We build plasma etchers, and a robot passes 300 mm wafers between two vacuum chambers through a slit in a housing that we already make. We need a pneumatic slit valve that bolts under this housing and closes the slit.

Positions are from the centre of the housing's lower flange; the seat is at the front.

1. Close a slit 336 wide and 48 mm high, centred 104.5 mm above the flange. The flat seat lies 15 mm in front of centre. Open, nothing may stand in the slit.
2. Fit the flange: 400 x 65 mm, eight M8 threads at (±118, ±26) and (±192, ±26), two 6 mm pins at (±155, 26 in front).
3. Fit the housing's pocket: 376 mm long, 155 high, reaching 30 back from the seat, or 33 over the middle 214.
4. Outside, stay within 360 mm below the flange, 70 front to back and, below the top 30, 95 either side of centre.
5. Weigh 15 kg at most, for one fitter.
6. Seal at 1e-7 mbar and against one atmosphere from either side. We open it only with the chambers within 20 mbar.
7. Stand chlorine, hydrogen bromide and oxygen plasma, 100 °C in duty and a 150 °C bake; the outside stays below 50 °C.
8. Shed no particles onto wafers: no grease or sliding contact in vacuum, and no seal dragged along the seat.
9. Run on 0.5 to 0.6 MPa air through 6 mm tube, with speed adjustable each way. If air fails, stay shut or stay open.
10. Signal fully shut and fully open, on 24 V. Provide an M4 thread for our cable clamp.
11. Run 750,000 cycles between overhauls. A spare valve must fit without adjustment on the tool.
12. We need 300 a year. This is a premium product: reliability comes before price.

We have general machining, grinding and sheet metal in house, and regular suppliers of castings, plastics, rubber, springs, vacuum welding, heat treatment and coatings.

## Design

**What the slit and one atmosphere demand**

1. The seal line must surround the slit, so I set it at 356 x 55 mm. One atmosphere on it is 356 x 55 x 0.101 = 2.0 kN. I allow 1.8 kN more to squeeze the ring and size the mechanism for 3.8 kN.

2. The gate is 65 mm high. To clear the slit it must drop 32.5 + 24 = 56.5 mm. I choose 60 mm. The carrier then stops about 2 mm above the bonnet, so there is little more to take.

**Lift first, press afterwards**

3. A gate that slides along its seat is simplest, but drags its ring. The gate therefore rises clear of the seat and only then moves forward.

4. A second cylinder could do the pressing. At 0.5 MPa it needs 3,800 / 0.5 = 7,600 mm², a 98 mm bore, and it lets the gate go when the air fails. A parallel linkage behind the gate would put joints in vacuum. I use one cylinder and rock the whole stem about a pivot outside the vacuum.

5. The pivot is 145.5 mm below the gate's centre and 144 mm above the stem's tail. Pushing the tail back 4.0 mm brings the gate forward 4.0 mm, a tilt of 1.6 degrees. While lifting, the ring clears the seat by about 1.0 mm at its lower run and 1.8 mm at its upper run.

**A cam that holds without air**

6. A straight ramp of 4 mm over 13 mm multiplies force by 3.25, but without air the 3.8 kN would push the piston back with about 1.2 kN. I use an arc of 20 mm radius. Its gain is 4.3 at 13 degrees from centre and 11 at 5 degrees, rising as the seal load rises. The roller finishes 3 degrees past centre, where the load pushes the piston towards its stop.

7. The cam sits inside a hollow 40 mm rod, between the arms of the stem's forked tail. This saves height. When shut, the cam roller's axis lies within the length of the rod's bush, which takes the side load directly: 3,840 / (40 x 20) = 4.8 MPa.

8. Four preloaded springs between rod and stem keep the cam at its "leaning back" end during the lift. After 60 mm the pivot rollers stop in hardened D2 cradles, and the piston travels 13 mm more against the springs. The stroke is 73 mm.

9. The bore is 60 mm. In a body as deep as the 65 mm flange, a 63 mm bore would leave 1 mm of wall. At 0.5 MPa, 60 mm gives 2,827 x 0.5 = 1.41 kN up and 1,571 x 0.5 = 0.79 kN down.

10. A spring-loaded lock pin drops under the piston's collar with 2.5 mm of catch. Opening air on its 16 mm head pushes it out with 201 x 0.5 = 100 N. At the open end, vacuum pulls the bellows up with about 1,660 mm² x 0.101 = 168 N, so two ball plungers snap over the spring seat's edge.

**Keeping the vacuum side clean**

11. A sliding shaft seal would need grease. A welded metal bellows moves without rubbing. It is 38 mm long shut and 98 mm open. The pivot lies within its shut length, so rocking hardly shifts it sideways. Its flange reaches up into the bonnet to save height.

12. The stem is 17-4PH, 28 mm in diameter above its collar. The seat stops the gate 1.6 mm short of its free position, so the stem acts as the closing spring. I estimate that it presses with 2.6 to 2.9 kN, to be tested. At 2.9 kN the thread relief sees 2,930 x 109 / 2,042 = 156 MPa. At the 3.8 kN I size for, the 30 mm journal at the block's top sees up to 3,800 x 165 / 2,651 = 237 MPa. Notches, preload and fatigue are to be worked out before release. The carrier leans forward 0.8 degrees to bring the bent stem's gate flat.

13. The gate is 6061-T6, 366 x 65 x 18 mm, hard anodised. Held at its centre, its ends would bend 0.35 mm under one atmosphere, a third of the ring's squeeze. The carrier holds it 94 mm either side of centre.

14. The gate ring is FFKM for the plasma, with 4.5 mm cord in a 3.5 mm dovetail: 22% squeeze when the gate's face meets the seat. The static vacuum rings are FKM.

**Setting it once, at our bench**

15. Shims of 0.2 to 0.8 mm behind the gate set its reach on a test seat. The housing's pins locate the bonnet, and dowels locate the side plates on bonnet and cylinder. A spare valve carries its setting with it.

**Making 300 a year**

At this number, moulds and dies for the metal parts don't pay.

- Gate, side plates, cylinder, end cap and lock cap: milled 6061-T6, light enough for one fitter. The cylinder's bore and bush seat are cut in one chucking.
- Bonnet (304), bellows flange (316L) and carrier (17-4PH): milled. Threads near vacuum stay blind.
- Stem: turned and milled, then electron-beam welded to the carrier. The weld sits on a short stub, out of the corner.
- Stem block, piston and spring seat: machined steel. The detent's ramps are on the seat's edge.
- Cam, pins and cradles: machined, hardened, then finished to size where rollers bear.
- Rod: turned, ground and chromed, with a bore under four diameters deep.
- Covers, flag and shims: cut from stainless sheet; the flag is bent.
- Bumpers: cut from polyurethane sheet.
- End ring and guide pads: turned, from 17-4PH and acetal.
- Bellows and coil springs: made to our drawings by suppliers.
- Bought: track rollers, bush, wear band, seals, plungers, photosensors, screws, dowels and elbow speed controllers for 6 mm tube.

**Assembly, from the bonnet down**

1. Weld bellows to flange and end ring, and carrier to stem; leak test.
2. Screw the bellows under the bonnet and pass the stem down through it.
3. Fit key, stem block with rollers and pads, and locknut.
4. Add springs and the spring seat with its flag. Place cam and roller in the fork and slide in their pin.
5. Pass the rod, already in the cylinder, up over the cam. Its bore now shuts in the pin.
6. Set on the side plates with their cradles; dowel and bolt them.
7. Push in the piston and screw it through the rod to the cam. Tighten the seat's set screw once the cam has aligned itself, then close the end cap.
8. Fit lock, plungers, sensors, controllers and covers.
9. Fit bonnet ring, shims, gate and gate ring; set the shims on a test seat.

**Check against the brief**

1. Slit: met. The seal line surrounds it, and the open gate's top is about 3.3 mm below the sill.
2. Flange: met. The bonnet is 400 x 65 mm, with eight 9 mm holes and two 6 mm H7 holes at the given places.
3. Pocket: met. The gate leaves 5 mm at each end and stands 137 mm high, of 155; the leaning carrier reaches about 16 mm behind centre, with 18 available.
4. Outside space: met. 324 of 360 mm below the flange and 66 of 70 mm over the covers; below the 20 mm bonnet, 82 of 95 mm to the farthest control knob.
5. Mass: met, 12 kg of the 15 allowed.
6. Vacuum and one atmosphere: to be tested. With air pushing the gate off its seat, I estimate that the ring's squeeze can fall to 13%. If it leaks there, the stem must be stiffer. Opening at 20 mbar adds only about 40 N, against 0.79 kN of thrust.
7. Gases and heat: to be tested. Drive and sensors bear only 55 °C, and the model has no heat barrier under the bonnet; their temperature, and the outside's against 50 °C, must first be worked out.
8. Particles: no grease and no sliding joint in vacuum, by layout; freedom from seal drag isn't shown. The ring stays clear of the seat during the lift, but shifts 0.1 to 0.2 mm down it while the rocking gate squeezes it, and the gate's metal face touches the seat; the particle count is to be tested. Whether you allow this shift is still to be asked; if not, the pivot must move forward, towards the seat's plane.
9. Air: tube and speed adjustment met, by an elbow controller for 6 mm tube at each port. Closing needs an estimated 0.31 to 0.45 MPa, depending on bush friction, so the margin at 0.5 is thin; to be tested. Should it fall short, the cam needs a longer, gentler arc. Holding without air: to be tested at both ends.
10. Signals: 24 V (sensors for 5 to 24 V) and the M4 thread (in the right plate) met; "fully" to be tested. A signal 5 mm early would leave the opening gate 5 - 3.3 = 1.7 mm in the slit, and the closing cam short of centre, which it passes 20 x sin 3° = 1.0 mm before the stop. The sensors therefore stand so far apart that the flag enters each fork by only 3.3 mm. With the beam 2.5 mm inside the fork's tips, which is to be checked on the bought sensor, each signal comes 3.3 - 2.5 = 0.8 mm before the stop. This leaves little of the flag in the beam, so it is to be tested across the sensors' tolerances.
11. Life: to be tested; the bellows sets it, at an estimated million cycles. Exchange without adjustment: pins and shims provide for it; to be tested on a second housing.
12. Volume: the processes suit 300 a year. Price: not costed.

design.py (build123d, millimetres) builds the pieces and their assembly, and ends with product, the parts list, where each made piece names the folder of its shop programs. Its other words: bodies: what moves as one, the first standing still; joins: how the copies of a body hold; joints: a tree, each at 0 in the pose drawn; after: joints that move first; holds_by: the pair that keeps a setting, or hand, or load; stops: copies that meet at the end of a range; loops: pins that close a linkage; followers: pushed along until they touch; springs: their two ends; order: each copy with the way it comes from, and how far; show: about six seconds of the product at work; stands: false if it is held, hung or bolted down; mounted: what a wall, door or bench holds; part_of: the larger machine; in_place: wound, tied or threaded where it sits; yearly: how many are made in a year; spec: the ratings, loads, sizes and flows of such a product. Part 1 of 2:

FILE: design.py
"""Pneumatic roller-cam slit valve for a 336 x 48 slit, drawn shut and free of its seat: piston up, stem upright."""
from math import asin, cos, degrees, pi, radians, sin, sqrt, tan

from build123d import *


PITCH = {3: 0.5, 4: 0.7, 5: 0.8, 6: 1, 8: 1.25, 10: 1.5}
TAP_DRILL = {3: 2.5, 4: 3.3, 5: 4.2, 6: 5, 8: 6.8, 10: 8.5}
CLEAR = {3: 3.4, 4: 4.5, 5: 5.5, 6: 6.6, 8: 9}
COUNTERBORE = {4: 8, 6: 11}
PLAY = 0.04  # off the shaft of a slip fit


def four(x, y):
    return [(x, y), (-x, y), (-x, -y), (x, -y)]


# Bonnet; its top face, ring and eight holes mate with the tool's valve housing, whose two pins fit one way round only
DEPTH = 65
BONNET_L, BONNET_T, BONNET_Z, BONNET_CHAMFER = 400, 20, 304, 1
MOUNT_HOLES = four(118, 26) + four(192, 26)
LOCATORS, LOCATOR_D, LOCATOR_DEPTH = [(155, -26), (-155, -26)], 6, 10  # H7
STEM_PASSAGE = 40
BONNET_LINE = [(192, 19), (113, 19), (104, 26), (-104, 26), (-113, 19), (-192, 19)]  # wide where the carrier swings
BONNET_LOOP = (BONNET_LINE + [(-x, -y) for x, y in BONNET_LINE], 8)  # corners and their radius
FACE_CORD, FACE_GROOVE = 2.5, (3.3, 1.9)  # the seals above and under the bonnet
FOOT_THREAD, FLANGE_THREAD = 11, 10

# Side plates and covers
INNER_W, PLATE_T, PLATE_Z, PLATE_CHAMFER, CHAMFER_H = 74, 17, 128, 1, 150
PLATE_H = BONNET_Z - PLATE_Z
FOOT_W, FOOT_T, FOOT_SCREW, FOOT_WASHER = 34, 15, (62, 25), (8.1, 14.8, 2)
NECK_SCREWS = [(y, z) for y in (-22, 22) for z in (7.5, 22.5)]
NECK_SINK, NECK_THREAD = 6.5, 12
DOWEL_D, DOWEL_L, NECK_DOWEL_Z = 8, 20, 7.5  # ISO 8735; they locate each plate on the bonnet and on the cylinder
CLAMP_HOLE = (-21, 47)
CLAMP_THREAD, SENSOR_THREAD = 8, 7
COVER_W, COVER_H, COVER_T, COVER_Y = 73, 175.4, 2, 31
COVER_SCREWS, COVER_SINK = [(15, 85), (-15, -85)], 6
COVER_Z = PLATE_Z + PLATE_H / 2

# Sensors and flag
SENSOR_Y, SENSOR_ZS, SENSOR_PITCH, SENSOR_BASE = 3, (248.2, 149.8), 19, 7  # the flag meets each beam, 2.5 inside the fork's tips, 0.8 before its stop
SENSOR_SCREWS = [(SENSOR_Y + side * SENSOR_PITCH / 2, z) for z in SENSOR_ZS for side in (-1, 1)]
SLOT_W, SLOT_L, SLOT_Z = 4, 84, sum(SENSOR_ZS) / 2
FLAG_Z, FLAG_T, FLAG_H, FLAG_REACH, FLAG_CHAMFER = 235.5, 1, 7, 23.5, 1
FLAG_BACK, FLAG_TAB, FLAG_SCREWS, FLAG_THREAD = -11.5, (12, 1.5), (-2.5, -8.5), 6  # the tab widens the screwed leg

GATE_L, GATE_H, GATE_R, GATE_T, GATE_Y = 366, 65, 19, 18, -16
GATE_CORD, RING_INSET = 4.5, 5
GATE_LOOP = (four(GATE_L / 2 - RING_INSET, GATE_H / 2 - RING_INSET), GATE_R - RING_INSET)
GATE_GROOVE, DOVETAIL_ANGLE = (4, 3.5, 7.5), 60  # mouth, depth and entry hole
# It bears on two shims near its quarter points, so it stays flat under load; they are picked, 0.2 to 0.8, on a test seat
SHIM_X, SHIM_W, SHIM_H, SHIM_T, SHIM_SCREW = 94, 20, 38, 0.5, 11
GATE_SCREWS, GATE_SINK, GATE_THREAD, GATE_WASHER = four(SHIM_X, SHIM_SCREW), 7.6, 11.5, (6.1, 9.9, 1.6)

# Carrier; its stub has the stem's section and takes the butt weld out of the corner
CARRIER_L, CARRIER_W, LEDGE_H, CARRIER_Z, STUB_H, STUB_R = 208, 25, 10, 386, 2.5, 2
CARRIER_H, LEDGE_RELIEF = 62, (2 * SHIM_X - SHIM_W, 0.5, 8)  # length, depth and end radius
GATE_Z, BED_Y, WELD_Z = CARRIER_Z + LEDGE_H + GATE_H / 2, GATE_Y + GATE_T + SHIM_T, CARRIER_Z - STUB_H
# The housing's seat lies 11 behind its pins and stops the gate's face short of its free place, the ring squeezed 22%.
# The stem, sprung back so far, holds it there against one atmosphere; the carrier leans forward by the slope of that bend.
SEAT_PLANE, LEAN = LOCATORS[0][1] + 11, 0.8

# Motion: a straight lift, then the cam's arc rocks the stem and carries the roller just past centre
STROKE, PIVOT_Z, TAIL_Z = 73, 283, 139
RAMP_R, RAMP_ANGLE, PAST_CENTRE, RAMP_END = 20, 37, 3, 5
RAMP_Y, RAMP_Z = -RAMP_R * cos(radians(PAST_CENTRE)), TAIL_Z + RAMP_R * sin(radians(PAST_CENTRE))
THROW = -RAMP_Y - RAMP_R * cos(radians(RAMP_ANGLE))
TILT = degrees(asin(THROW / (PIVOT_Z - TAIL_Z)))
OVERSWING = degrees(asin((RAMP_R + RAMP_Y) / (PIVOT_Z - TAIL_Z)))
CAM_TRAVEL = RAMP_Z + RAMP_R * sin(radians(RAMP_ANGLE)) + (PIVOT_Z - TAIL_Z) * cos(radians(TILT)) - PIVOT_Z
LIFT = STROKE - CAM_TRAVEL
ROLLER_D, ROLLER_W, ROLLER_BORE = 24, 9.8, 12.02  # needle roller RNAST8, bore 12 F6
PIN_D, PIN_L, PIN_HEAD, PIN_RELIEF = 12, 10.3, (20, 1.5), (11.6, 1)  # the head guides the roller's outer ring
PIN_HOLE, PIN_PRESS, PIN_SEAT = 11, 0.03, 8.5  # pressed in to its shoulder
TRACK_W, TRACK_DEPTH, TRACK_Z = ROLLER_D + 0.1, 12, 155
CAM_ROLLER_D, CAM_ROLLER_W, CAM_PIN_HOLE = 19, 12, 6  # full-complement yoke roller NATV6
CAM_PIN_D, CAM_PIN_L = CAM_PIN_HOLE - PLAY / 2, 32  # a slip fit, shut in by the rod's bore

# Hardened cradles end the tracks and take the sealing load off the aluminium
CRADLE_W, CRADLE_L, CRADLE_R, CRADLE_SCREWS, CRADLE_SINK, CRADLE_THREAD = 42, 34, 6.5, [(14, -14), (14, 14)], 4.2, 10
CRADLE_MOUTH = BONNET_Z - PIVOT_Z - CRADLE_L

# Bellows, its end ring, and its flange, whose hat carries the bellows up into the bonnet
FLANGE_W, FLANGE_T, FLANGE_SCREWS, FLANGE_RING, COVER_THREAD = 73.6, 8, four(29, 23), 43, 9
HAT_D, HAT_H, HAT_BORE, HAT_ROOF, HAT_SEAT = 59, 14, 55, 9.5, 59.2
BELLOWS_OD, BELLOWS_ID, BELLOWS_L, LIP_W, LIP_H = 53, 39, 38, 1, 1.5
BELLOWS_Z = BONNET_Z + HAT_ROOF - LIP_H - BELLOWS_L
END_RING_T, STEM_CORD, STEM_GROOVE, STEM_SEAL_Z = 9.5, 2, (2.7, 1.5), 4.2
END_RING_CHAMFER = 0.4  # clears the radius under the stem's collar
END_RING_Z = BELLOWS_Z - LIP_H - END_RING_T

# Stem block, springs and spring seat; pads guide block and seat between the side plates
BLOCK_W, BLOCK_D, BLOCK_T, BLOCK_R, ARM_T, ARM_W, ARM_OVER = 73, 58, 17, 4, 9, 28, 11
BLOCK_Z = END_RING_Z - BLOCK_T
KEY_W, KEY_L, KEY_SUNK, KEYWAY_DEPTH = 6, 12, 3.5, 2.8  # DIN 6885
NUT_D, NUT_H, NUT_THREAD, NUT_PITCH = 45, 7, 30, 1.5  # locknut KM6
SPRINGS, SPRING_D, SPRING_WIRE, POCKET_D, BLOCK_POCKET, SEAT_POCKET = four(24, 20), 14, 1.4, 14.5, 14, 2
SEAT_LEFT, SEAT_RIGHT, SEAT_T, SEAT_Z, SEAT_BORE = -34.5, BLOCK_W / 2, 7, 231, 38
PAD_D, PAD_L, PAD_SUNK, PAD_PRESS, PAD_YS = 5, 4, 3.6, 0.08, (-20, 20)
SPRING_Z = SEAT_Z + SEAT_T - SEAT_POCKET
SPRING_L = BLOCK_Z + BLOCK_POCKET - SPRING_Z
KEY_Z = BLOCK_Z + BLOCK_T - 1 - KEY_L / 2
FLAG_HOLE_Z = SEAT_Z + SEAT_T / 2 - FLAG_Z

# Detent: two ball plungers in the left plate snap over the seat's edge and hold the valve open without air
HOLD_RAMP, ENTRY_RAMP = (1.5, 30), (2, 60)  # depth, and angle to the seat's face
PLUNGER_D, PLUNGER_L, BALL_D, BALL_OUT, PLUNGER_YS = 10, 19, 6, 2, (-22, 22)
PLUNGER_X, PLUNGER_Z = SEAT_LEFT - 0.2, SEAT_Z + SEAT_T - STROKE + 2

# Stem; its origin is on the cam roller's axis. The seal's seat is larger than keyway and thread, which pass its ring untouched
STEM_D, FLAT_L, STEM_L = 28, 64, WELD_Z - TAIL_Z
COLLAR_D, COLLAR_L, COLLAR_CONE, SEAL_D, JOURNAL_D, SHANK_D, TAIL_D = 36, 34, 10, 32, 30, 27.5, 26
TAIL_END, TAIL_L, FORK_W, FORK_L = 10, 45, CAM_ROLLER_W + 0.2, 29

# Cylinder and end cap; the ports are Rp1/8 (ISO 7-1, parallel), for fittings with the taper thread R1/8
CYLINDER_W, CAP_T, PORT_Y, PORT_ZS = 82, 7, -15, (118.5, 14.5)
NECK_H, BORE, CEILING_Z = 29, 60, 122.5
MOUTH_D, MOUTH_Z = 61, 16.5  # the piston's ring passes the lower airway unsqueezed
PORT_D, PORT_PITCH, PORT_DRILL, PORT_THREAD, PORT_DEPTH, AIRWAY_D, AIRWAY_L = 9.73, 0.907, 8.6, 7.5, 10, 3, 22
ROD_D, BUSH_D, BUSH_PRESS, BUSH_L, THROAT_D, ROD_SEAL_Z = 40, 44, 0.06, 20, 40.3, 151
AIR_CORD, AIR_GROOVE = 3.5, (4.6, 3)
BUMPER_OD, BUMPER_ID, BUMPER_T, BUMPER_GAP, BUMPER_SEAT, BUMPER_SUNK = 49.5, 41, 3, 12, 50, 2.5
BUSH_Z = CEILING_Z + BUMPER_SUNK
CAP_SCREWS, CAP_SINK, CAP_THREAD, CAP_SPIGOT = four(33, 24.5), 11.2, 11, (MOUTH_D - 0.15, 5.5)
CAP_RING, CAP_CORD, CAP_GROOVE, CAP_SEAL_Z = 58, 1.5, (2, 1.15), 10
CYLINDER_BORE = [(MOUTH_D / 2 + 0.4, CAP_T), (MOUTH_D / 2, CAP_T + 1.5), (MOUTH_D / 2, MOUTH_Z), (BORE / 2, MOUTH_Z + 2), (BORE / 2, CEILING_Z),
                 (BUMPER_SEAT / 2, CEILING_Z), (BUMPER_SEAT / 2, BUSH_Z), (BUSH_D / 2 + 0.4, BUSH_Z), (BUSH_D / 2, BUSH_Z + 1.5),
                 (BUSH_D / 2, BUSH_Z + BUSH_L), (THROAT_D / 2, BUSH_Z + BUSH_L), (THROAT_D / 2, PLATE_Z + NECK_H)]

# Piston, hollow rod and cam; one pin keys the three, and a pin spanner holds the piston while their screw is tightened
PISTON_H, PISTON_D, SKIRT_D, SKIRT_H, HEAD_ROOM, WEB_T = 36, BORE - 0.3, 57, 4, (18, 10), 5
BAND_Z, BAND_W, BAND_ID, PISTON_SEAL_Z, HUB_SEAL_Z, BONDED_T = 6, 8, 57, 18.5, 23, 1
KEY_PIN_D, KEY_PIN_L, KEY_PIN_Y, KEY_PIN_ROOM, SPANNER_XS, SPANNER_HOLE = 4, 12, 12, (4.2, 4), (-15, 15), (5, 5)
PISTON_Z = BUSH_Z - BUMPER_T - PISTON_H
ROD_Z = PISTON_Z + HEAD_ROOM[1] + WEB_T
ROD_L, ROD_BORE, ROD_FLOOR = 136, 35, 5
CAM_Z = ROD_Z + ROD_FLOOR
CAM_H, CAM_BASE, CAM_T, CAM_ROOT, CAM_SLOT, CAM_THREAD = 61, 21, CAM_ROLLER_W, 1, CAM_ROLLER_D + 0.1, 16
ROD_OUTLINE = [(ROD_D / 2 - 1, 0), (ROD_D / 2 - PLAY, 3), (ROD_D / 2 - PLAY, SEAT_Z - ROD_Z - 1), (ROD_D / 2 - 0.3, SEAT_Z - ROD_Z),
               (SEAT_BORE / 2 - PLAY, SEAT_Z - ROD_Z), (SEAT_BORE / 2 - PLAY, ROD_L - 1), (SEAT_BORE / 2 - 0.4, ROD_L)]

# End lock under the small block; the pin's lengths count from the cylinder's side
LOCK_Z, LOCK_CAP_T, LOCK_CAP_H, LOCK_CAP_CHAMFER = 113, 12.5, 16.5, 0.5
LOCK_CAP_W, LOCK_SCREWS, LOCK_SINK, LOCK_THREAD = 36, (-12.5, 12.5), 4.2, 9
LOCK_D, LOCK_DEPTH, LOCK_HEAD, LOCK_LAND, LOCK_TRAVEL, LOCK_CORD, LOCK_GROOVE = 16, 7.5, 4, 10, 3, 1.5, (2, 1.25)
LOCK_MOUTH, LOCK_LEAD = 16.8, 30  # the lead-in for the pin's ring, and its angle to the axis
NOSE_D, NOSE_ANGLE, LOCK_AIRWAY_Y, LOCK_AIRWAY_D, RELEASE_THREAD = 8, 25, 6, 2, 4.5
CATCH_D, CATCH_ROOT, CATCH_PLAY, CATCH_CONE = 59, 53, 0.2, 4
LOCK_SPRING_D, LOCK_WIRE, LOCK_POCKET_D, CAP_POCKET, PIN_POCKET = 9, 1.1, 9.5, 10.5, 5.5
LOCK_WALL, NOSE_R, NOSE_SLOPE = (CYLINDER_W - BORE) / 2, NOSE_D / 2 - PLAY, tan(radians(NOSE_ANGLE))
LOCK_L, LOCK_SEAL_AT = LOCK_WALL + LOCK_TRAVEL, LOCK_TRAVEL + LOCK_HEAD / 2
LOCK_OUTLINE = [(NOSE_R - LOCK_TRAVEL * NOSE_SLOPE, -LOCK_L), (NOSE_R, -LOCK_WALL), (NOSE_R, -LOCK_DEPTH), (LOCK_LAND / 2, -LOCK_DEPTH),
                (LOCK_LAND / 2, -LOCK_TRAVEL - LOCK_HEAD), (LOCK_D / 2 - PLAY, -LOCK_TRAVEL - LOCK_HEAD), (LOCK_D / 2 - PLAY, -LOCK_TRAVEL)]
CATCH_FLOOR, CATCH_TOP = [LOCK_Z - PISTON_Z + side * (NOSE_R + CATCH_PLAY) for side in (-1, 1)]
CATCH = [(BORE / 2, CATCH_FLOOR), (BORE / 2, CATCH_TOP), (CATCH_ROOT / 2, CATCH_TOP - (BORE - CATCH_ROOT) / 2 * NOSE_SLOPE), (CATCH_ROOT / 2, CATCH_FLOOR)]
PISTON_OUTLINE = [(SKIRT_D / 2, 0), (SKIRT_D / 2, SKIRT_H), (PISTON_D / 2, SKIRT_H), (PISTON_D / 2, CATCH_FLOOR),
                  (CATCH_D / 2, CATCH_FLOOR + 2), (CATCH_D / 2, PISTON_H - CATCH_CONE), (CATCH_ROOT / 2, PISTON_H)]
PISTON_GROOVES = [(BAND_ID, BAND_Z + BAND_W / 2, BAND_W), (BORE - 2 * AIR_GROOVE[1], PISTON_SEAL_Z, AIR_GROOVE[0])]

# Speed controllers, upper and lower: how far knob and locknut stand out, and how far the elbow is turned up
KNOB_OUT, LOCKNUT_OUT, ELBOW_TURN = (30, 36.5), (24.5, 32.5), (0, 18)


def half(points):
    """A half section (radius, height), to be revolved about z."""
    with BuildSketch(Plane.XZ, mode=Mode.PRIVATE) as section:
        Polygon(*points, align=None)
    return section.sketch


def facing(way, points):
    """Places on a face that looks along way."""
    return Locations(*[Plane(point, z_dir=way) for point in points])


def rod(d, z0, z1, mode=Mode.ADD):
    with Locations((0, 0, (z0 + z1) / 2)):
        Cylinder(d / 2, abs(z1 - z0), mode=mode)


def block(xs, ys, zs, mode=Mode.ADD):
    with Locations((sum(xs) / 2, sum(ys) / 2, sum(zs) / 2)):
        Box(*[abs(b - a) for a, b in (xs, ys, zs)], mode=mode)


def bore(d, depth):
    rod(d, -depth, 0, Mode.SUBTRACT)


def tapped(size, thread):
    """A blind thread, drilled two pitches deeper."""
    bore(size, thread)
    bore(TAP_DRILL[size], thread + 2 * PITCH[size])


def reamed(d, depth):
    """A blind H7 hole, drilled 1 deeper."""
    bore(d, depth)
    bore(d - 0.2, depth + 1)


def hoop(d0, d1, z0, z1, mode=Mode.ADD):
    revolve(half([(d0 / 2, z0), (d1 / 2, z0), (d1 / 2, z1), (d0 / 2, z1)]), Axis.Z, mode=mode)


def loop(corners, radius):
    with BuildSketch(mode=Mode.PRIVATE) as outline:
        Polygon(*corners, align=None)
        fillet(outline.vertices(), radius)
    return outline.wire()


def dovetail(line, groove, z):
    """A groove that traps an O-ring, with the cutter's entry hole at each end."""
    end, (mouth, deep, entry) = line[0][0][0], groove
    with BuildSketch(Plane.XZ, mode=Mode.PRIVATE) as section, Locations((end, z - deep / 2)):
        Trapezoid(mouth + 2 * deep / tan(radians(DOVETAIL_ANGLE)), deep, DOVETAIL_ANGLE)
    sweep(section.sketch, loop(*line), mode=Mode.SUBTRACT)
    with Locations((end, 0, z), (-end, 0, z)):
        bore(entry, deep)


UP, DOWN, RIGHT, LEFT, BACK, FRONT = (0, 0, 1), (0, 0, -1), (1, 0, 0), (-1, 0, 0), (0, 1, 0), (0, -1, 0)


def make_gate():
    """The seal face lies on z = 0."""
    with BuildPart() as gate:
        with BuildSketch():
            RectangleRounded(GATE_L, GATE_H, GATE_R)
        extrude(amount=-GATE_T)
        dovetail(GATE_LOOP, GATE_GROOVE, 0)
        with facing(DOWN, [(x, y, -GATE_T) for x, y in GATE_SCREWS]):
            tapped(6, GATE_THREAD)
    return gate.part


def make_shim():
    with BuildPart() as shim:
        block((-SHIM_W / 2, SHIM_W / 2), (-SHIM_H / 2, SHIM_H / 2), (0, SHIM_T))
        with Locations((0, -SHIM_SCREW), (0, SHIM_SCREW)):
            Hole(CLEAR[6] / 2)
    return shim.part


def make_carrier():
    """The gate stands on the ledge's ends only, so nothing rubs as the carrier springs."""
    ends, side, (long, deep, r) = (-CARRIER_L / 2, CARRIER_L / 2), CARRIER_W / 2, LEDGE_RELIEF
    with BuildPart() as carrier:
        rod(STEM_D, -STUB_H, 0)
        rod(STEM_D + 2 * STUB_R, -STUB_R, 0)
        with Locations((0, 0, -STUB_R)):
            Torus(STEM_D / 2 + STUB_R, STUB_R, mode=Mode.SUBTRACT)
        block(ends, (-side, side), (-STUB_H, 0), Mode.INTERSECT)
        block(ends, (-side, side), (0, LEDGE_H))
        with BuildSketch(Plane.XZ), Locations((0, LEDGE_H - deep + r)):
            SlotCenterToCenter(long, 2 * r)
        extrude(amount=side, both=True, mode=Mode.SUBTRACT)
        block(ends, (BED_Y, side), (0, CARRIER_H))
        with facing(BACK, [(x, side, GATE_Z - CARRIER_Z + z) for x, z in GATE_SCREWS]):
            CounterBoreHole(CLEAR[6] / 2, COUNTERBORE[6] / 2, GATE_SINK)
    return carrier.part


def stem_outline():
    """From the fork's end to the weld, with stock for its slant."""
    nut, seal, collar = BLOCK_Z - TAIL_Z, END_RING_Z - TAIL_Z, END_RING_Z + END_RING_T - TAIL_Z
    tail, shank, thread, journal, seat = TAIL_D / 2, SHANK_D / 2, NUT_THREAD / 2, (JOURNAL_D - PLAY / 2) / 2, (SEAL_D - PLAY) / 2
    return [(tail - 1, -TAIL_END), (tail, 1 - TAIL_END), (tail, TAIL_L), (shank, TAIL_L + 5),
            (shank, nut - NUT_H - 2), (thread, nut - NUT_H - 0.75), (thread, nut - 1), (shank, nut - 1), (shank, nut + 2),
            (journal, nut + 2), (journal, seal + 0.3), (seat, seal + 2.5), (seat, collar), (COLLAR_D / 2, collar),
            (COLLAR_D / 2, collar + COLLAR_L), (STEM_D / 2, collar + COLLAR_L + COLLAR_CONE), (STEM_D / 2, STEM_L + 0.5)]


def make_stem():
    outline, top = stem_outline(), STEM_L + 0.5
    with BuildPart() as stem:
        revolve(half([(0, -TAIL_END), *outline, (0, top)]), Axis.Z)
        with BuildSketch(Plane.YZ):  # two flats taper the stem to the carrier's width
            Polygon((STEM_D / 2, top - FLAT_L), (STEM_D / 2, top), (CARRIER_W / 2, top), align=None)
            mirror(about=Plane.YZ)
        extrude(amount=STEM_D, both=True, mode=Mode.SUBTRACT)
        split(bisect_by=Plane(Location((0, 0, STEM_L), (LEAN, 0, 0))), keep=Keep.BOTTOM)
        with BuildSketch(Plane.XZ):
            SlotCenterToCenter(2 * FORK_L, FORK_W, rotation=90)
        extrude(amount=TAIL_D, both=True, mode=Mode.SUBTRACT)
        with facing(RIGHT, [(TAIL_D / 2, 0, 0)]):
            bore(CAM_PIN_HOLE, TAIL_D)
        with BuildSketch(Plane.YZ.offset(JOURNAL_D / 2 - KEY_SUNK)), Locations((0, KEY_Z - TAIL_Z)):
            SlotOverall(KEY_L, KEY_W, rotation=90)
        extrude(amount=KEY_W, mode=Mode.SUBTRACT)
    return stem.part


def make_bonnet():
    with BuildPart() as bonnet:
        block((-BONNET_L / 2, BONNET_L / 2), (-DEPTH / 2, DEPTH / 2), (0, BONNET_T))
        chamfer(bonnet.edges().filter_by(Axis.Z), BONNET_CHAMFER)
        with BuildSketch(Plane.XZ), Locations((BONNET_LINE[0][0], BONNET_T - FACE_GROOVE[1] / 2)):
            Rectangle(*FACE_GROOVE)
        sweep(path=loop(*BONNET_LOOP), mode=Mode.SUBTRACT)
        Hole(STEM_PASSAGE / 2)
        rod(HAT_SEAT, 0, HAT_H, Mode.SUBTRACT)
        with Locations([(x, y, BONNET_T) for x, y in LOCATORS]):
            reamed(LOCATOR_D, LOCATOR_DEPTH)
        with facing(DOWN, [(side * FOOT_SCREW[0], 0) for side in (-1, 1)]):
            reamed(DOWEL_D, DOWEL_L / 2)
        with Locations(MOUNT_HOLES):
            Hole(CLEAR[8] / 2)
        with facing(DOWN, four(*FOOT_SCREW)):
            tapped(8, FOOT_THREAD)
        with facing(DOWN, FLANGE_SCREWS):
            tapped(5, FLANGE_THREAD)
    return bonnet.part


def cover_screw_at(side, which):
    """Where the front (-1) or back (1) cover's upper (0) or lower (1) screw enters the frame."""
    x, z = COVER_SCREWS[which]
    return Vector(-side * x, side * COVER_Y, COVER_Z + z)


def make_bellows_flange():
    """The bonnet's underside lies on z = 0."""
    width, deep = FACE_GROOVE
    with BuildPart() as flange:
        block((-FLANGE_W / 2, FLANGE_W / 2), (-COVER_Y, COVER_Y), (-FLANGE_T, 0))
        rod(HAT_D, 0, HAT_H)
        rod(HAT_BORE, -FLANGE_T, HAT_ROOF, Mode.SUBTRACT)
        rod(BELLOWS_ID + 2 * LIP_W, HAT_ROOF - LIP_H, HAT_ROOF)
        hoop(FLANGE_RING, FLANGE_RING + 2 * width, HAT_H - deep, HAT_H, Mode.SUBTRACT)
        Hole(BELLOWS_ID / 2)
        with Locations(FLANGE_SCREWS):
            Hole(CLEAR[5] / 2)
        for side in (-1, 1):
            with facing((0, side, 0), [cover_screw_at(side, 0) - (0, 0, BONNET_Z)]):
                tapped(3, COVER_THREAD)
    return flange.part


def make_end_ring():
    width, deep = STEM_GROOVE
    with BuildPart() as ring:
        hoop(SEAL_D, BELLOWS_OD, 0, END_RING_T)
        chamfer(ring.faces().sort_by(Axis.Z)[-1].inner_wires()[0].edges(), END_RING_CHAMFER)
        hoop(BELLOWS_OD - 2 * LIP_W, BELLOWS_OD, END_RING_T, END_RING_T + LIP_H)
        hoop(SEAL_D, SEAL_D + 2 * deep, STEM_SEAL_Z - width / 2, STEM_SEAL_Z + width / 2, Mode.SUBTRACT)
    return ring.part


def sleeve(inside, outside, length):
    with BuildPart() as tube:
        hoop(inside, outside, 0, length)
    return tube.part


def split_ring(inside, outside, length, gap=0.6):
    with BuildPart() as ring:
        hoop(inside, outside, 0, length)
        block((-gap / 2, gap / 2), (0, outside), (0, length), Mode.SUBTRACT)
    return ring.part


def make_bellows():
    return sleeve(BELLOWS_ID, BELLOWS_OD, BELLOWS_L)


def make_spring():
    return sleeve(SPRING_D - 2 * SPRING_WIRE, SPRING_D, SPRING_L)


def make_lock_spring():
    return sleeve(LOCK_SPRING_D - 2 * LOCK_WIRE, LOCK_SPRING_D, CAP_POCKET + PIN_POCKET)


def make_bumper():
    """The gap lets air reach the whole face of a piston that sits on it."""
    return split_ring(BUMPER_ID, BUMPER_OD, BUMPER_T, BUMPER_GAP)


def make_stem_block():
    pivot = PIVOT_Z - BLOCK_Z
    with BuildPart() as yoke:
        with BuildSketch():
            RectangleRounded(BLOCK_W, BLOCK_D, BLOCK_R)
        extrude(amount=BLOCK_T)
        for side in (-1, 1):
            block((side * BLOCK_W / 2, side * (BLOCK_W / 2 - ARM_T)), (-ARM_W / 2, ARM_W / 2), (BLOCK_T, pivot + ARM_OVER))
        Hole(JOURNAL_D / 2)
        block((0, JOURNAL_D / 2 + KEYWAY_DEPTH), (-KEY_W / 2, KEY_W / 2), (0, BLOCK_T), Mode.SUBTRACT)
        with facing(RIGHT, [(BLOCK_W / 2, 0, pivot)]):
            bore(PIN_HOLE, BLOCK_W)
        with facing(DOWN, SPRINGS):
            bore(POCKET_D, BLOCK_POCKET)
        for side in (-1, 1):
            with facing((side, 0, 0), [(side * BLOCK_W / 2, y, BLOCK_T / 2) for y in PAD_YS]):
                bore(PAD_D, PAD_SUNK)
    return yoke.part


def make_guide_pad():
    with BuildPart() as pad:
        rod(PAD_D + PAD_PRESS, 0, PAD_L)
        chamfer(pad.edges().sort_by(Axis.Z)[0], 0.3)
    return pad.part


def make_pivot_pin():
    """Its shoulder lies on z = 0."""
    with BuildPart() as pin:
        rod(PIN_HOLE + PIN_PRESS, -PIN_SEAT, 0)
        chamfer(pin.edges().sort_by(Axis.Z)[0], 0.5)
        rod(PIN_D, 0, PIN_L)
        rod(PIN_HEAD[0], PIN_L, PIN_L + PIN_HEAD[1])
        hoop(PIN_RELIEF[0], PIN_HEAD[0], PIN_L - PIN_RELIEF[1], PIN_L, Mode.SUBTRACT)
    return pin.part


def make_cam_pin():
    with BuildPart() as pin:
        Cylinder(CAM_PIN_D / 2, CAM_PIN_L)
        chamfer(pin.edges().filter_by(GeomType.CIRCLE), 0.5)
    return pin.part


def make_cam():
    with BuildPart() as cam:
        rod(ROD_BORE - 2 * PLAY, 0, CAM_H)
        chamfer(cam.edges().filter_by(GeomType.CIRCLE), 1)
        with BuildSketch(Plane.XZ), Locations([(side * (CAM_T + ROD_BORE) / 2, CAM_BASE + CAM_H / 2) for side in (-1, 1)]):
            RectangleRounded(ROD_BORE, CAM_H, CAM_ROOT)
        extrude(amount=ROD_BORE, both=True, mode=Mode.SUBTRACT)
        with BuildSketch(Plane.YZ):
            with BuildLine(mode=Mode.PRIVATE) as path:
                CenterArc((RAMP_Y, RAMP_Z - CAM_Z), RAMP_R, -RAMP_END, RAMP_END + RAMP_ANGLE)
            SlotArc(path.wire(), CAM_SLOT)
        extrude(amount=CAM_T, both=True, mode=Mode.SUBTRACT)
        with facing(DOWN, [(0, 0, 0)]):
            tapped(8, CAM_THREAD)
        with facing(DOWN, [(0, KEY_PIN_Y, 0)]):
            bore(*KEY_PIN_ROOM)
    return cam.part


def make_spring_seat():
    """Its left edge passes the detent's balls on a gentle ramp, and is held under them on a steep one."""
    (hold, hold_h), (entry, entry_h) = [(deep, deep * tan(radians(angle))) for deep, angle in (HOLD_RAMP, ENTRY_RAMP)]
    with BuildPart() as seat:
        with BuildSketch(Plane.XZ):
            Polygon((SEAT_LEFT + entry, 0), (SEAT_RIGHT, 0), (SEAT_RIGHT, SEAT_T), (SEAT_LEFT + hold, SEAT_T),
                    (SEAT_LEFT, SEAT_T - hold_h), (SEAT_LEFT, entry_h), align=None)
        extrude(amount=BLOCK_D / 2, both=True)
        Hole(SEAT_BORE / 2)
        with Locations([(x, y, SEAT_T) for x, y in SPRINGS]):
            bore(POCKET_D, SEAT_POCKET)
        with facing(RIGHT, [(SEAT_RIGHT, y, SEAT_T / 2) for y in FLAG_SCREWS]):
            tapped(3, FLAG_THREAD)
        with facing(RIGHT, [(SEAT_RIGHT, y, SEAT_T / 2) for y in PAD_YS]):
            bore(PAD_D, PAD_SUNK)
        with facing(FRONT, [(0, -BLOCK_D / 2, SEAT_T / 2)]):
            bore(4, BLOCK_D / 2)
    return seat.part


def make_flag():
    blade = SENSOR_Y + FLAG_T / 2
    with BuildPart() as flag:
        with BuildSketch() as section:
            Polygon((0, FLAG_BACK), (FLAG_T, FLAG_BACK), (FLAG_T, blade - FLAG_T), (FLAG_REACH, blade - FLAG_T), (FLAG_REACH, blade), (0, blade), align=None)
            fillet(section.vertices().sort_by_distance((FLAG_T, blade - FLAG_T))[0], FLAG_T)
            fillet(section.vertices().sort_by_distance((0, blade))[0], 2 * FLAG_T)
        extrude(amount=FLAG_H / 2, both=True)
        block((0, FLAG_T), (FLAG_BACK, FLAG_BACK + FLAG_TAB[0]), (-FLAG_H / 2 - FLAG_TAB[1], 0))
        chamfer(flag.edges().filter_by(Axis.Y).group_by(Axis.X)[-1], FLAG_CHAMFER)
        with facing(RIGHT, [(FLAG_T, y, FLAG_HOLE_Z) for y in FLAG_SCREWS]):
            bore(CLEAR[3], FLAG_T)
    return flag.part


def make_piston_rod():
    with BuildPart() as tube:
        revolve(half([(0, 0), *ROD_OUTLINE, (0, ROD_L)]), Axis.Z)
        rod(ROD_BORE, ROD_FLOOR, ROD_L, Mode.SUBTRACT)
        Hole(CLEAR[8] / 2)
        with Locations((0, KEY_PIN_Y)):
            Hole(KEY_PIN_D / 2)
    return tube.part


def make_piston():
    """The cone on top pushes the lock pin aside, and the pin drops into the groove under it."""
    with BuildPart() as piston:
        revolve(half([(0, 0), *PISTON_OUTLINE, (0, PISTON_H)]), Axis.Z)
        for root, z, width in PISTON_GROOVES:
            hoop(root, BORE, z - width / 2, z + width / 2, Mode.SUBTRACT)
        revolve(half(CATCH), Axis.Z, mode=Mode.SUBTRACT)
        rod(ROD_D, ROD_Z - PISTON_Z, PISTON_H, Mode.SUBTRACT)
        rod(ROD_D + 2 * AIR_GROOVE[1], HUB_SEAL_Z - AIR_GROOVE[0] / 2, HUB_SEAL_Z + AIR_GROOVE[0] / 2, Mode.SUBTRACT)
        with Locations((0, KEY_PIN_Y, ROD_Z - PISTON_Z)):
            bore(*KEY_PIN_ROOM)
        with facing(DOWN, [(x, 0, 0) for x in SPANNER_XS]):
            bore(*SPANNER_HOLE)
        rod(HEAD_ROOM[0], 0, HEAD_ROOM[1], Mode.SUBTRACT)
        Hole(CLEAR[8] / 2)
    return piston.part


def make_cylinder():
    """Heights count from the end cap's underside."""
    top, (groove, deep) = PLATE_Z + NECK_H, AIR_GROOVE
    with BuildPart() as body:
        block((-CYLINDER_W / 2, CYLINDER_W / 2), (-DEPTH / 2, DEPTH / 2), (CAP_T, PLATE_Z))
        block((-INNER_W / 2, INNER_W / 2), (-COVER_Y, COVER_Y), (PLATE_Z, top))
        revolve(half([(0, CAP_T), *CYLINDER_BORE, (0, top)]), Axis.Z, mode=Mode.SUBTRACT)
        rod(ROD_D + 2 * deep, ROD_SEAL_Z - groove / 2, ROD_SEAL_Z + groove / 2, Mode.SUBTRACT)
        with facing(RIGHT, [(CYLINDER_W / 2, PORT_Y, z) for z in PORT_ZS]):
            bore(PORT_D, PORT_THREAD)
            bore(PORT_DRILL, PORT_DEPTH)
            bore(AIRWAY_D, AIRWAY_L)
        with facing(LEFT, [(-CYLINDER_W / 2, 0, LOCK_Z)]):
            CounterSinkHole(LOCK_D / 2, LOCK_MOUTH / 2, LOCK_DEPTH, 2 * LOCK_LEAD)
            bore(NOSE_D, LOCK_L)
        with facing(LEFT, [(-CYLINDER_W / 2, LOCK_AIRWAY_Y, LOCK_Z)]):
            bore(LOCK_AIRWAY_D, LOCK_L)
        with facing(LEFT, [(-CYLINDER_W / 2, y, LOCK_Z) for y in LOCK_SCREWS]):
            tapped(4, LOCK_THREAD)
        with facing(DOWN, [(x, y, CAP_T) for x, y in CAP_SCREWS]):
            tapped(5, CAP_THREAD)
        for side in (-1, 1):
            with facing((side, 0, 0), [(side * INNER_W / 2, y, PLATE_Z + z) for y, z in NECK_SCREWS]):
                tapped(6, NECK_THREAD)
            with facing((side, 0, 0), [(side * INNER_W / 2, 0, PLATE_Z + NECK_DOWEL_Z)]):
                reamed(DOWEL_D, DOWEL_L / 2)
            with facing((0, side, 0), [cover_screw_at(side, 1)]):
                tapped(3, COVER_THREAD)
    return body.part


def make_end_cap():
    top, (groove, deep) = CAP_T + CAP_SPIGOT[1], CAP_GROOVE
    with BuildPart() as cap:
        block((-CYLINDER_W / 2, CYLINDER_W / 2), (-DEPTH / 2, DEPTH / 2), (0, CAP_T))
        rod(CAP_SPIGOT[0], CAP_T, top)
        rod(BUMPER_SEAT, top - BUMPER_SUNK, top, Mode.SUBTRACT)
        hoop(MOUTH_D - 2 * deep, MOUTH_D, CAP_SEAL_Z - groove / 2, CAP_SEAL_Z + groove / 2, Mode.SUBTRACT)
        with facing(DOWN, CAP_SCREWS):
            CounterSinkHole(CLEAR[5] / 2, CAP_SINK / 2, counter_sink_angle=90)
    return cap.part


def side_plate():
    """The inner face lies on x = 0 and the foot points to +x."""
    with BuildPart() as plate:
        block((0, PLATE_T), (-DEPTH / 2, DEPTH / 2), (0, PLATE_H))
        chamfer(plate.edges().group_by(Axis.Z)[0].sort_by(Axis.X)[-1], PLATE_CHAMFER)
        block((0, FOOT_W), (-DEPTH / 2, DEPTH / 2), (PLATE_H - FOOT_T, PLATE_H))
        with BuildSketch(), Locations((PLATE_T, -DEPTH / 2), (PLATE_T, DEPTH / 2)):  # chamfers that run out short of the foot
            RegularPolygon(PLATE_CHAMFER, 4)
        extrude(amount=CHAMFER_H, mode=Mode.SUBTRACT)
        with facing(LEFT, [(PLATE_T - PLATE_CHAMFER, side * (DEPTH / 2 + PLATE_CHAMFER), CHAMFER_H) for side in (-1, 1)]):
            Cone(2 * PLATE_CHAMFER, 0, 2 * PLATE_CHAMFER, mode=Mode.SUBTRACT)
        with BuildSketch(Plane.YZ), Locations((0, (PIVOT_Z + TRACK_Z) / 2 - PLATE_Z)):
            SlotOverall(PIVOT_Z - TRACK_Z + ROLLER_D, TRACK_W, rotation=90)
        with BuildSketch(Plane.YZ), Locations((0, PLATE_H)):
            RectangleRounded(CRADLE_W, 2 * CRADLE_L, CRADLE_R)
        extrude(amount=TRACK_DEPTH, mode=Mode.SUBTRACT)
        with facing(LEFT, [(TRACK_DEPTH, y, PIVOT_Z - PLATE_Z + up) for up, y in CRADLE_SCREWS]):
            tapped(4, CRADLE_THREAD)
        with facing(RIGHT, [(PLATE_T, y, z) for y, z in NECK_SCREWS]):
            CounterBoreHole(CLEAR[6] / 2, COUNTERBORE[6] / 2, NECK_SINK)
        with Locations([(FOOT_SCREW[0] - INNER_W / 2, side * FOOT_SCREW[1], PLATE_H) for side in (-1, 1)]):
            bore(CLEAR[8], FOOT_T)
        with Locations((FOOT_SCREW[0] - INNER_W / 2, 0, PLATE_H)):
            bore(DOWEL_D, FOOT_T)
        with facing(LEFT, [(0, 0, NECK_DOWEL_Z)]):
            reamed(DOWEL_D, DOWEL_L / 2 + 0.5)
    return plate.part


def make_left_plate():
    with BuildPart() as plate:
        add(side_plate())
        with facing(RIGHT, [(PLATE_T, y, PLUNGER_Z - PLATE_Z) for y in PLUNGER_YS]):
            tapped(PLUNGER_D, PLATE_T)
    return plate.part


def make_right_plate():
    with BuildPart() as plate:
        add(side_plate())
        with BuildSketch(Plane.YZ), Locations((SENSOR_Y, SLOT_Z - PLATE_Z)):
            SlotOverall(SLOT_L, SLOT_W, rotation=90)
        extrude(amount=PLATE_T, mode=Mode.SUBTRACT)
        with facing(RIGHT, [(PLATE_T, y, z - PLATE_Z) for y, z in SENSOR_SCREWS]):
            tapped(3, SENSOR_THREAD)
        with facing(RIGHT, [(PLATE_T, *CLAMP_HOLE)]):  # M4 for the tool's cable clamp
            tapped(4, CLAMP_THREAD)
    return plate.part


def make_cradle():
    """The pivot's axis is z, and the mouth looks along -x."""
    with BuildPart() as cradle:
        with BuildSketch() as outline:
            with Locations((CRADLE_MOUTH + CRADLE_L / 2, 0)):
                RectangleRounded(CRADLE_L - 0.2, CRADLE_W - 2 * PLAY, CRADLE_R)
            with Locations((ROLLER_D / 2 - CRADLE_L, 0)):
                SlotOverall(2 * CRADLE_L, TRACK_W, mode=Mode.SUBTRACT)
            chamfer(outline.vertices().sort_by_distance((CRADLE_MOUTH, 0))[:2], 0.5)
        extrude(amount=-TRACK_DEPTH)
        with Locations(CRADLE_SCREWS):
            CounterBoreHole(CLEAR[4] / 2, COUNTERBORE[4] / 2, CRADLE_SINK)
    return cradle.part


def make_cover():
    with BuildPart() as cover:
        block((-COVER_W / 2, COVER_W / 2), (-COVER_H / 2, COVER_H / 2), (0, COVER_T))
        with Locations([(x, y, COVER_T) for x, y in COVER_SCREWS]):
            CounterSinkHole(CLEAR[3] / 2, COVER_SINK / 2, counter_sink_angle=90)
    return cover.part


def make_lock_cap():
    """Its inner face lies on z = 0."""
    with BuildPart() as cap:
        block((-LOCK_CAP_W / 2, LOCK_CAP_W / 2), (-LOCK_CAP_H / 2, LOCK_CAP_H / 2), (0, LOCK_CAP_T))
        chamfer(cap.edges().filter_by(Axis.Z), LOCK_CAP_CHAMFER)
        rod(LOCK_POCKET_D, 0, CAP_POCKET, Mode.SUBTRACT)
        Hole(CLEAR[3] / 2)  # the vent; an M3 screw through it draws the pin back by hand
        with Locations([(x, 0, LOCK_CAP_T) for x in LOCK_SCREWS]):
            CounterBoreHole(CLEAR[4] / 2, COUNTERBORE[4] / 2, LOCK_SINK)
    return cap.part


def make_lock_pin():
    """Opening air works on its head and drives it back against its spring; the nose is too steep to bind under the piston."""
    width, deep = LOCK_GROOVE
    with BuildPart() as pin:
        revolve(half([(0, -LOCK_L), *LOCK_OUTLINE, (0, -LOCK_TRAVEL)]), Axis.Z)
        hoop(LOCK_D - 2 * deep, LOCK_D, -LOCK_SEAL_AT - width / 2, -LOCK_SEAL_AT + width / 2, Mode.SUBTRACT)
        bore(LOCK_POCKET_D, PIN_POCKET)
        with Locations((0, 0, -PIN_POCKET)):
            tapped(3, RELEASE_THREAD)
    return pin.part


# Bought parts
def hexagon(flats, z0, z1, mode=Mode.ADD):
    with BuildSketch(Plane.XY.offset(z0), mode=Mode.PRIVATE) as section:
        RegularPolygon(flats / sqrt(3), 6)
    extrude(section.sketch, z1 - z0, mode=mode)


def cross_recess(top):
    block((-1.5, 1.5), (-0.35, 0.35), (top - 1.2, top), Mode.SUBTRACT)
    block((-0.35, 0.35), (-1.5, 1.5), (top - 1.2, top), Mode.SUBTRACT)


def knurled(d, z0, z1, flutes):
    rod(d, z0, z1)
    with PolarLocations(d / 2, flutes):
        rod(0.9, z0, z1, Mode.SUBTRACT)


def make_cap_screw(size, length):
    head, key = {4: (7, 3), 5: (8.5, 4), 6: (10, 5), 8: (13, 6)}[size]
    with BuildPart() as screw:
        rod(head, 0, size)
        chamfer(screw.edges().sort_by(Axis.Z)[-1], size / 10)
        rod(size, -length, 0)
        hexagon(key, 0.45 * size, size, Mode.SUBTRACT)
    return screw.part


def make_vented_screw(size, length):
    with BuildPart() as screw:
        add(make_cap_screw(size, length))
        Hole(0.75)
    return screw.part


def make_sunk_screw(size, length, head, key=None):
    with BuildPart() as screw:
        revolve(half([(0, -length), (size / 2, -length), (size / 2, (size - head) / 2), (head / 2, 0), (0, 0)]), Axis.Z)
        hexagon(key, -size / 2, 0, Mode.SUBTRACT) if key else cross_recess(0)
    return screw.part


def make_pan_screw(length):
    with BuildPart() as screw:
        rod(5.6, 0, 2.4)
        fillet(screw.edges().sort_by(Axis.Z)[-1], 1.2)
        rod(3, -length, 0)
        cross_recess(2.4)
    return screw.part


def make_set_screw():
    with BuildPart() as screw:
        rod(4, -8, 0)
        hexagon(2, -3, 0, Mode.SUBTRACT)
    return screw.part


def make_locknut():
    with BuildPart() as nut:
        hoop(NUT_THREAD, NUT_D, 0, NUT_H)
        with PolarLocations(NUT_D / 2, 4):
            block((-2, 2), (-2.5, 2.5), (0, NUT_H), Mode.SUBTRACT)
    return nut.part


def make_key():
    with BuildPart() as key:
        with BuildSketch(Plane.YZ):
            SlotOverall(KEY_L, KEY_W, rotation=90)
        extrude(amount=KEY_W)
    return key.part


def make_dowel(d, length):
    """Ground to m6."""
    with BuildPart() as pin:
        Cylinder((d + 0.01) / 2, length)
        chamfer(pin.edges().filter_by(GeomType.CIRCLE), d / 10)
    return pin.part


def make_pull_dowel():
    with BuildPart() as pin:
        add(make_dowel(DOWEL_D, DOWEL_L))
        with Locations((0, 0, DOWEL_L / 2)):
            tapped(5, 8)
    return pin.part


def make_plunger():
    """Its mouth lies on z = 0."""
    with BuildPart() as body:
        rod(PLUNGER_D, -PLUNGER_L, 0)
        bore(BALL_D + PLAY, BALL_D)
        block((-0.8, 0.8), (-PLUNGER_D, PLUNGER_D), (-PLUNGER_L, 2 - PLUNGER_L), Mode.SUBTRACT)
        rod(PLUNGER_D, -0.5, 0)  # the rolled lip that keeps the ball
        with Locations((0, 0, BALL_OUT - BALL_D / 2)):
            Sphere(BALL_D / 2, mode=Mode.SUBTRACT)
    return body.part


def make_o_ring(inside, cord):
    with BuildPart() as ring:
        Torus((inside + cord) / 2, cord / 2)
    return ring.part


def make_laid_ring(line, cord):
    """An O-ring as it lies in a long groove."""
    with BuildPart() as ring:
        with BuildSketch(Plane.XZ), Locations((line[0][0][0], 0)):
            Circle(cord / 2)
        sweep(path=loop(*line))
    return ring.part


def make_sensor():
    """It stands on x = 0 and its fork points down."""
    with BuildPart() as sensor:
        block((0, SENSOR_BASE), (-13.1, 13.1), (-3.5, 3.5))
        fillet(sensor.edges().filter_by(Axis.Z), 1)
        block((0, 15.5), (-6.4, 6.4), (-3, 3.5))
        block((15.5, 19.5), (-6.4, 6.4), (2.2, 3))
        block((13, 15.5), (-4.6, 4.6), (-0.6, 0), Mode.SUBTRACT)
        block((9, 12), (-4, -1.5), (-3, -2.7), Mode.SUBTRACT)
        for side in (-1, 1):
            block((0, 6.4), (side * 2.5, side * 6.7), (-12.5, -3.5))
            with facing(RIGHT, [(SENSOR_BASE, side * SENSOR_PITCH / 2, 0)]):
                bore(3.2, SENSOR_BASE)
            with BuildSketch(), Locations((SENSOR_BASE / 2, side * SENSOR_PITCH / 2)):
                SlotOverall(4.2, 3.2, rotation=90)
            extrude(amount=3.5, both=True, mode=Mode.SUBTRACT)
    return sensor.part


def make_sensor_pins():
    with BuildPart() as pins:
        block((13, 15.5), (-4.6, 4.6), (-0.6, 0))
        with GridLocations(0, 2.54, 1, 4):
            block((15.5, 21.5), (-0.75, 0.75), (-0.6, 0))
            with Locations((20, 0)):
                Hole(0.4)
    return pins.part


def make_controller():
    """The port's face lies on z = 0."""
    with BuildPart() as body:
        rod(PORT_D, -6, 2)
        rod(11, 2, 19.5)
        hexagon(14, 19.5, 24.5)
        rod(5, -6, 14, Mode.SUBTRACT)
        rod(5, 15, 24.5, Mode.SUBTRACT)
        hoop(9, 11, 10, 14, Mode.SUBTRACT)
        with facing(BACK, [(0, 6, 12)]):
            bore(3, 12)
    return body.part


def make_elbow():
    """Push-in socket for 6 mm tube; it swivels on the controller."""
    with BuildPart() as elbow:
        rod(16, 5, 19.5)
        with facing(BACK, [(0, 0, 12)]):
            rod(12.5, 0, 21.5)
            rod(8.5, 21.5, 23)
            rod(12, 23, 25)
            rod(6, 10, 25, Mode.SUBTRACT)
            rod(4, 0, 10, Mode.SUBTRACT)
        Hole(5.5)
    return elbow.part


def make_needle():
    with BuildPart() as needle:
        knurled(9, 0, 4.5, 14)
        rod(5, -15, 0)
    return needle.part


def make_needle_nut():
    with BuildPart() as nut:
        knurled(10.5, 0, 4, 16)
        Hole(2.5)
    return nut.part


def at(way, *point):
    """A place whose z axis looks along way."""
    turn = {DOWN: (180, 0, 0), RIGHT: (0, 90, 0), LEFT: (0, -90, 0), FRONT: (90, 0, 0), BACK: (-90, 0, 0)}[way]
    return Location(point, turn)

SIDES, FACES = {1: RIGHT, -1: LEFT}, {-1: FRONT, 1: BACK}
PLATE_X, WALL_X = INNER_W / 2 + PLATE_T, CYLINDER_W / 2

if __name__ == "__main__":
    roller, bumper = sleeve(ROLLER_BORE, ROLLER_D, ROLLER_W), make_bumper()
    sensors = [Location((PLATE_X, SENSOR_Y, z), (turn, 0, 0)) for z, turn in zip(SENSOR_ZS, (0, 180))]
    ports = [at(RIGHT, WALL_X, PORT_Y, z) for z in PORT_ZS]
    lock = at(LEFT, -WALL_X, 0, LOCK_Z) * Rot(0, 0, 90)
    lean = Location((0, 0, WELD_Z), (LEAN, 0, 0)) * Pos(0, 0, -WELD_Z)
    gate_screws = [lean * at(BACK, x, CARRIER_W / 2 - GATE_SINK, GATE_Z + z) for x, z in GATE_SCREWS]
    dowels = [at(DOWN, side * FOOT_SCREW[0], 0, BONNET_Z) for side in SIDES]
    dowels += [at(way, side * INNER_W / 2, 0, PLATE_Z + NECK_DOWEL_Z) for side, way in SIDES.items()]
    pads = [at(way, side * (BLOCK_W / 2 - PAD_SUNK), y, BLOCK_Z + BLOCK_T / 2) for side, way in SIDES.items() for y in PAD_YS]
    pads += [at(RIGHT, SEAT_RIGHT - PAD_SUNK, y, SEAT_Z + SEAT_T / 2) for y in PAD_YS]
    plungers = [at(RIGHT, PLUNGER_X, y, PLUNGER_Z) for y in PLUNGER_YS]
    cradles = [Rot(0, 0, turn) * at(LEFT, INNER_W / 2, 0, PIVOT_Z) for turn in (0, 180)]
    assembly = Compound(children=[
        Pos(0, 0, BONNET_Z) * make_bonnet(),  # Bonnet-1
        Pos(0, 0, BONNET_Z + BONNET_T - FACE_GROOVE[1] + FACE_CORD / 2) * make_laid_ring(BONNET_LOOP, FACE_CORD),  # Bonnet O-ring-1
        Pos(INNER_W / 2, 0, PLATE_Z) * make_right_plate(),  # Right plate-1
        Location((-INNER_W / 2, 0, PLATE_Z), (0, 0, 180)) * make_left_plate(),  # Left plate-1
        *[place * make_pull_dowel() for place in dowels],  # Dowel
        *[place * make_plunger() for place in plungers],  # Plunger
        *[place * Pos(0, 0, BALL_OUT - BALL_D / 2) * Sphere(BALL_D / 2) for place in plungers],  # Plunger ball
        *[place * make_cradle() for place in cradles],  # Cradle
        *[place * Pos(x, y, -CRADLE_SINK) * make_cap_screw(4, 16) for place in cradles for x, y in CRADLE_SCREWS],  # Cradle screw
        *[at(DOWN, x, y, BONNET_Z - FOOT_T) * split_ring(*FOOT_WASHER) for x, y in four(*FOOT_SCREW)],  # Foot washer
        *[at(DOWN, x, y, BONNET_Z - FOOT_T - FOOT_WASHER[2]) * make_cap_screw(8, 25) for x, y in four(*FOOT_SCREW)],  # Foot screw
        *[at(way, side * (PLATE_X - NECK_SINK), y, PLATE_Z + z) * make_cap_screw(6, 20) for side, way in SIDES.items() for y, z in NECK_SCREWS],  # Neck screw
        *[at(way, 0, side * COVER_Y, COVER_Z) * make_cover() for side, way in FACES.items()],  # Cover
        *[at(way, *cover_screw_at(side, k)) * Pos(0, 0, COVER_T - 0.2) * make_sunk_screw(3, 8, 5.6) for side, way in FACES.items() for k in (0, 1)],  # Cover screw
        lean * at(FRONT, 0, GATE_Y, GATE_Z) * make_gate(),  # Gate-1
        lean * at(FRONT, 0, GATE_Y + GATE_GROOVE[1] - GATE_CORD / 2, GATE_Z) * make_laid_ring(GATE_LOOP, GATE_CORD),  # Gate O-ring-1
        *[lean * at(FRONT, side * SHIM_X, BED_Y, GATE_Z) * make_shim() for side in SIDES],  # Shim
        *[place * split_ring(*GATE_WASHER) for place in gate_screws],  # Gate washer
        *[place * Pos(0, 0, GATE_WASHER[2]) * make_vented_screw(6, 14) for place in gate_screws],  # Gate screw
        lean * Pos(0, 0, CARRIER_Z) * make_carrier(),  # Carrier-1
        Pos(0, 0, TAIL_Z) * make_stem(),  # Stem-1
        Pos(0, 0, BONNET_Z) * make_bellows_flange(),  # Bellows flange-1
        Pos(0, 0, BONNET_Z + HAT_H - FACE_GROOVE[1] / 2) * make_o_ring(FLANGE_RING, FACE_CORD),  # Flange O-ring-1
        *[at(DOWN, x, y, BONNET_Z - FLANGE_T) * make_cap_screw(5, 16) for x, y in FLANGE_SCREWS],  # Flange screw
        Pos(0, 0, BELLOWS_Z) * make_bellows(),  # Bellows-1
        Pos(0, 0, END_RING_Z) * make_end_ring(),  # End ring-1
        Pos(0, 0, END_RING_Z + STEM_SEAL_Z) * make_o_ring(31.5, STEM_CORD),  # Stem O-ring-1
        Pos(0, 0, BLOCK_Z) * make_stem_block(),  # Stem block-1
        Pos(JOURNAL_D / 2 - KEY_SUNK, 0, KEY_Z) * make_key(),  # Key-1
        Pos(0, 0, BLOCK_Z - NUT_H) * make_locknut(),  # Locknut-1
        *[at(way, side * BLOCK_W / 2, 0, PIVOT_Z) * make_pivot_pin() for side, way in SIDES.items()],  # Pivot pin
        *[at(way, side * (BLOCK_W + PIN_L - ROLLER_W) / 2, 0, PIVOT_Z) * roller for side, way in SIDES.items()],  # Roller
        *[place * make_guide_pad() for place in pads],  # Guide pad
        at(RIGHT, -CAM_ROLLER_W / 2, 0, TAIL_Z) * sleeve(CAM_PIN_HOLE, CAM_ROLLER_D, CAM_ROLLER_W),  # Cam roller-1
        at(RIGHT, 0, 0, TAIL_Z) * make_cam_pin(),  # Cam pin-1
        Pos(0, 0, CAM_Z) * make_cam(),  # Cam-1
        *[Pos(x, y, SPRING_Z) * make_spring() for x, y in SPRINGS],  # Spring
        Pos(0, 0, SEAT_Z) * make_spring_seat(),  # Spring seat-1
        at(FRONT, 0, PLAY - SEAT_BORE / 2 - 8, SEAT_Z + SEAT_T / 2) * make_set_screw(),  # Set screw-1
        Pos(SEAT_RIGHT, 0, FLAG_Z) * make_flag(),  # Flag-1
        *[at(RIGHT, SEAT_RIGHT + FLAG_T, y, SEAT_Z + SEAT_T / 2) * make_pan_screw(6) for y in FLAG_SCREWS],  # Flag screw
        Pos(0, 0, ROD_Z) * make_piston_rod(),  # Piston rod-1
        Pos(0, 0, PISTON_Z) * make_piston(),  # Piston-1
        Pos(0, 0, PISTON_Z + BAND_Z) * split_ring(BAND_ID, BORE - 2 * PLAY, BAND_W, gap=2),  # Wear band-1
        Pos(0, 0, PISTON_Z + PISTON_SEAL_Z) * make_o_ring(53.5, AIR_CORD),  # Piston O-ring-1
        Pos(0, KEY_PIN_Y, ROD_Z + ROD_FLOOR / 2) * make_dowel(KEY_PIN_D, KEY_PIN_L),  # Key pin-1
        at(DOWN, 0, 0, ROD_Z - WEB_T) * sleeve(8.7, 14, BONDED_T),  # Bonded seal-1
        at(DOWN, 0, 0, ROD_Z - WEB_T - BONDED_T) * make_cap_screw(8, 25),  # Piston screw-1
        Pos(0, 0, 0) * make_cylinder(),  # Cylinder-1
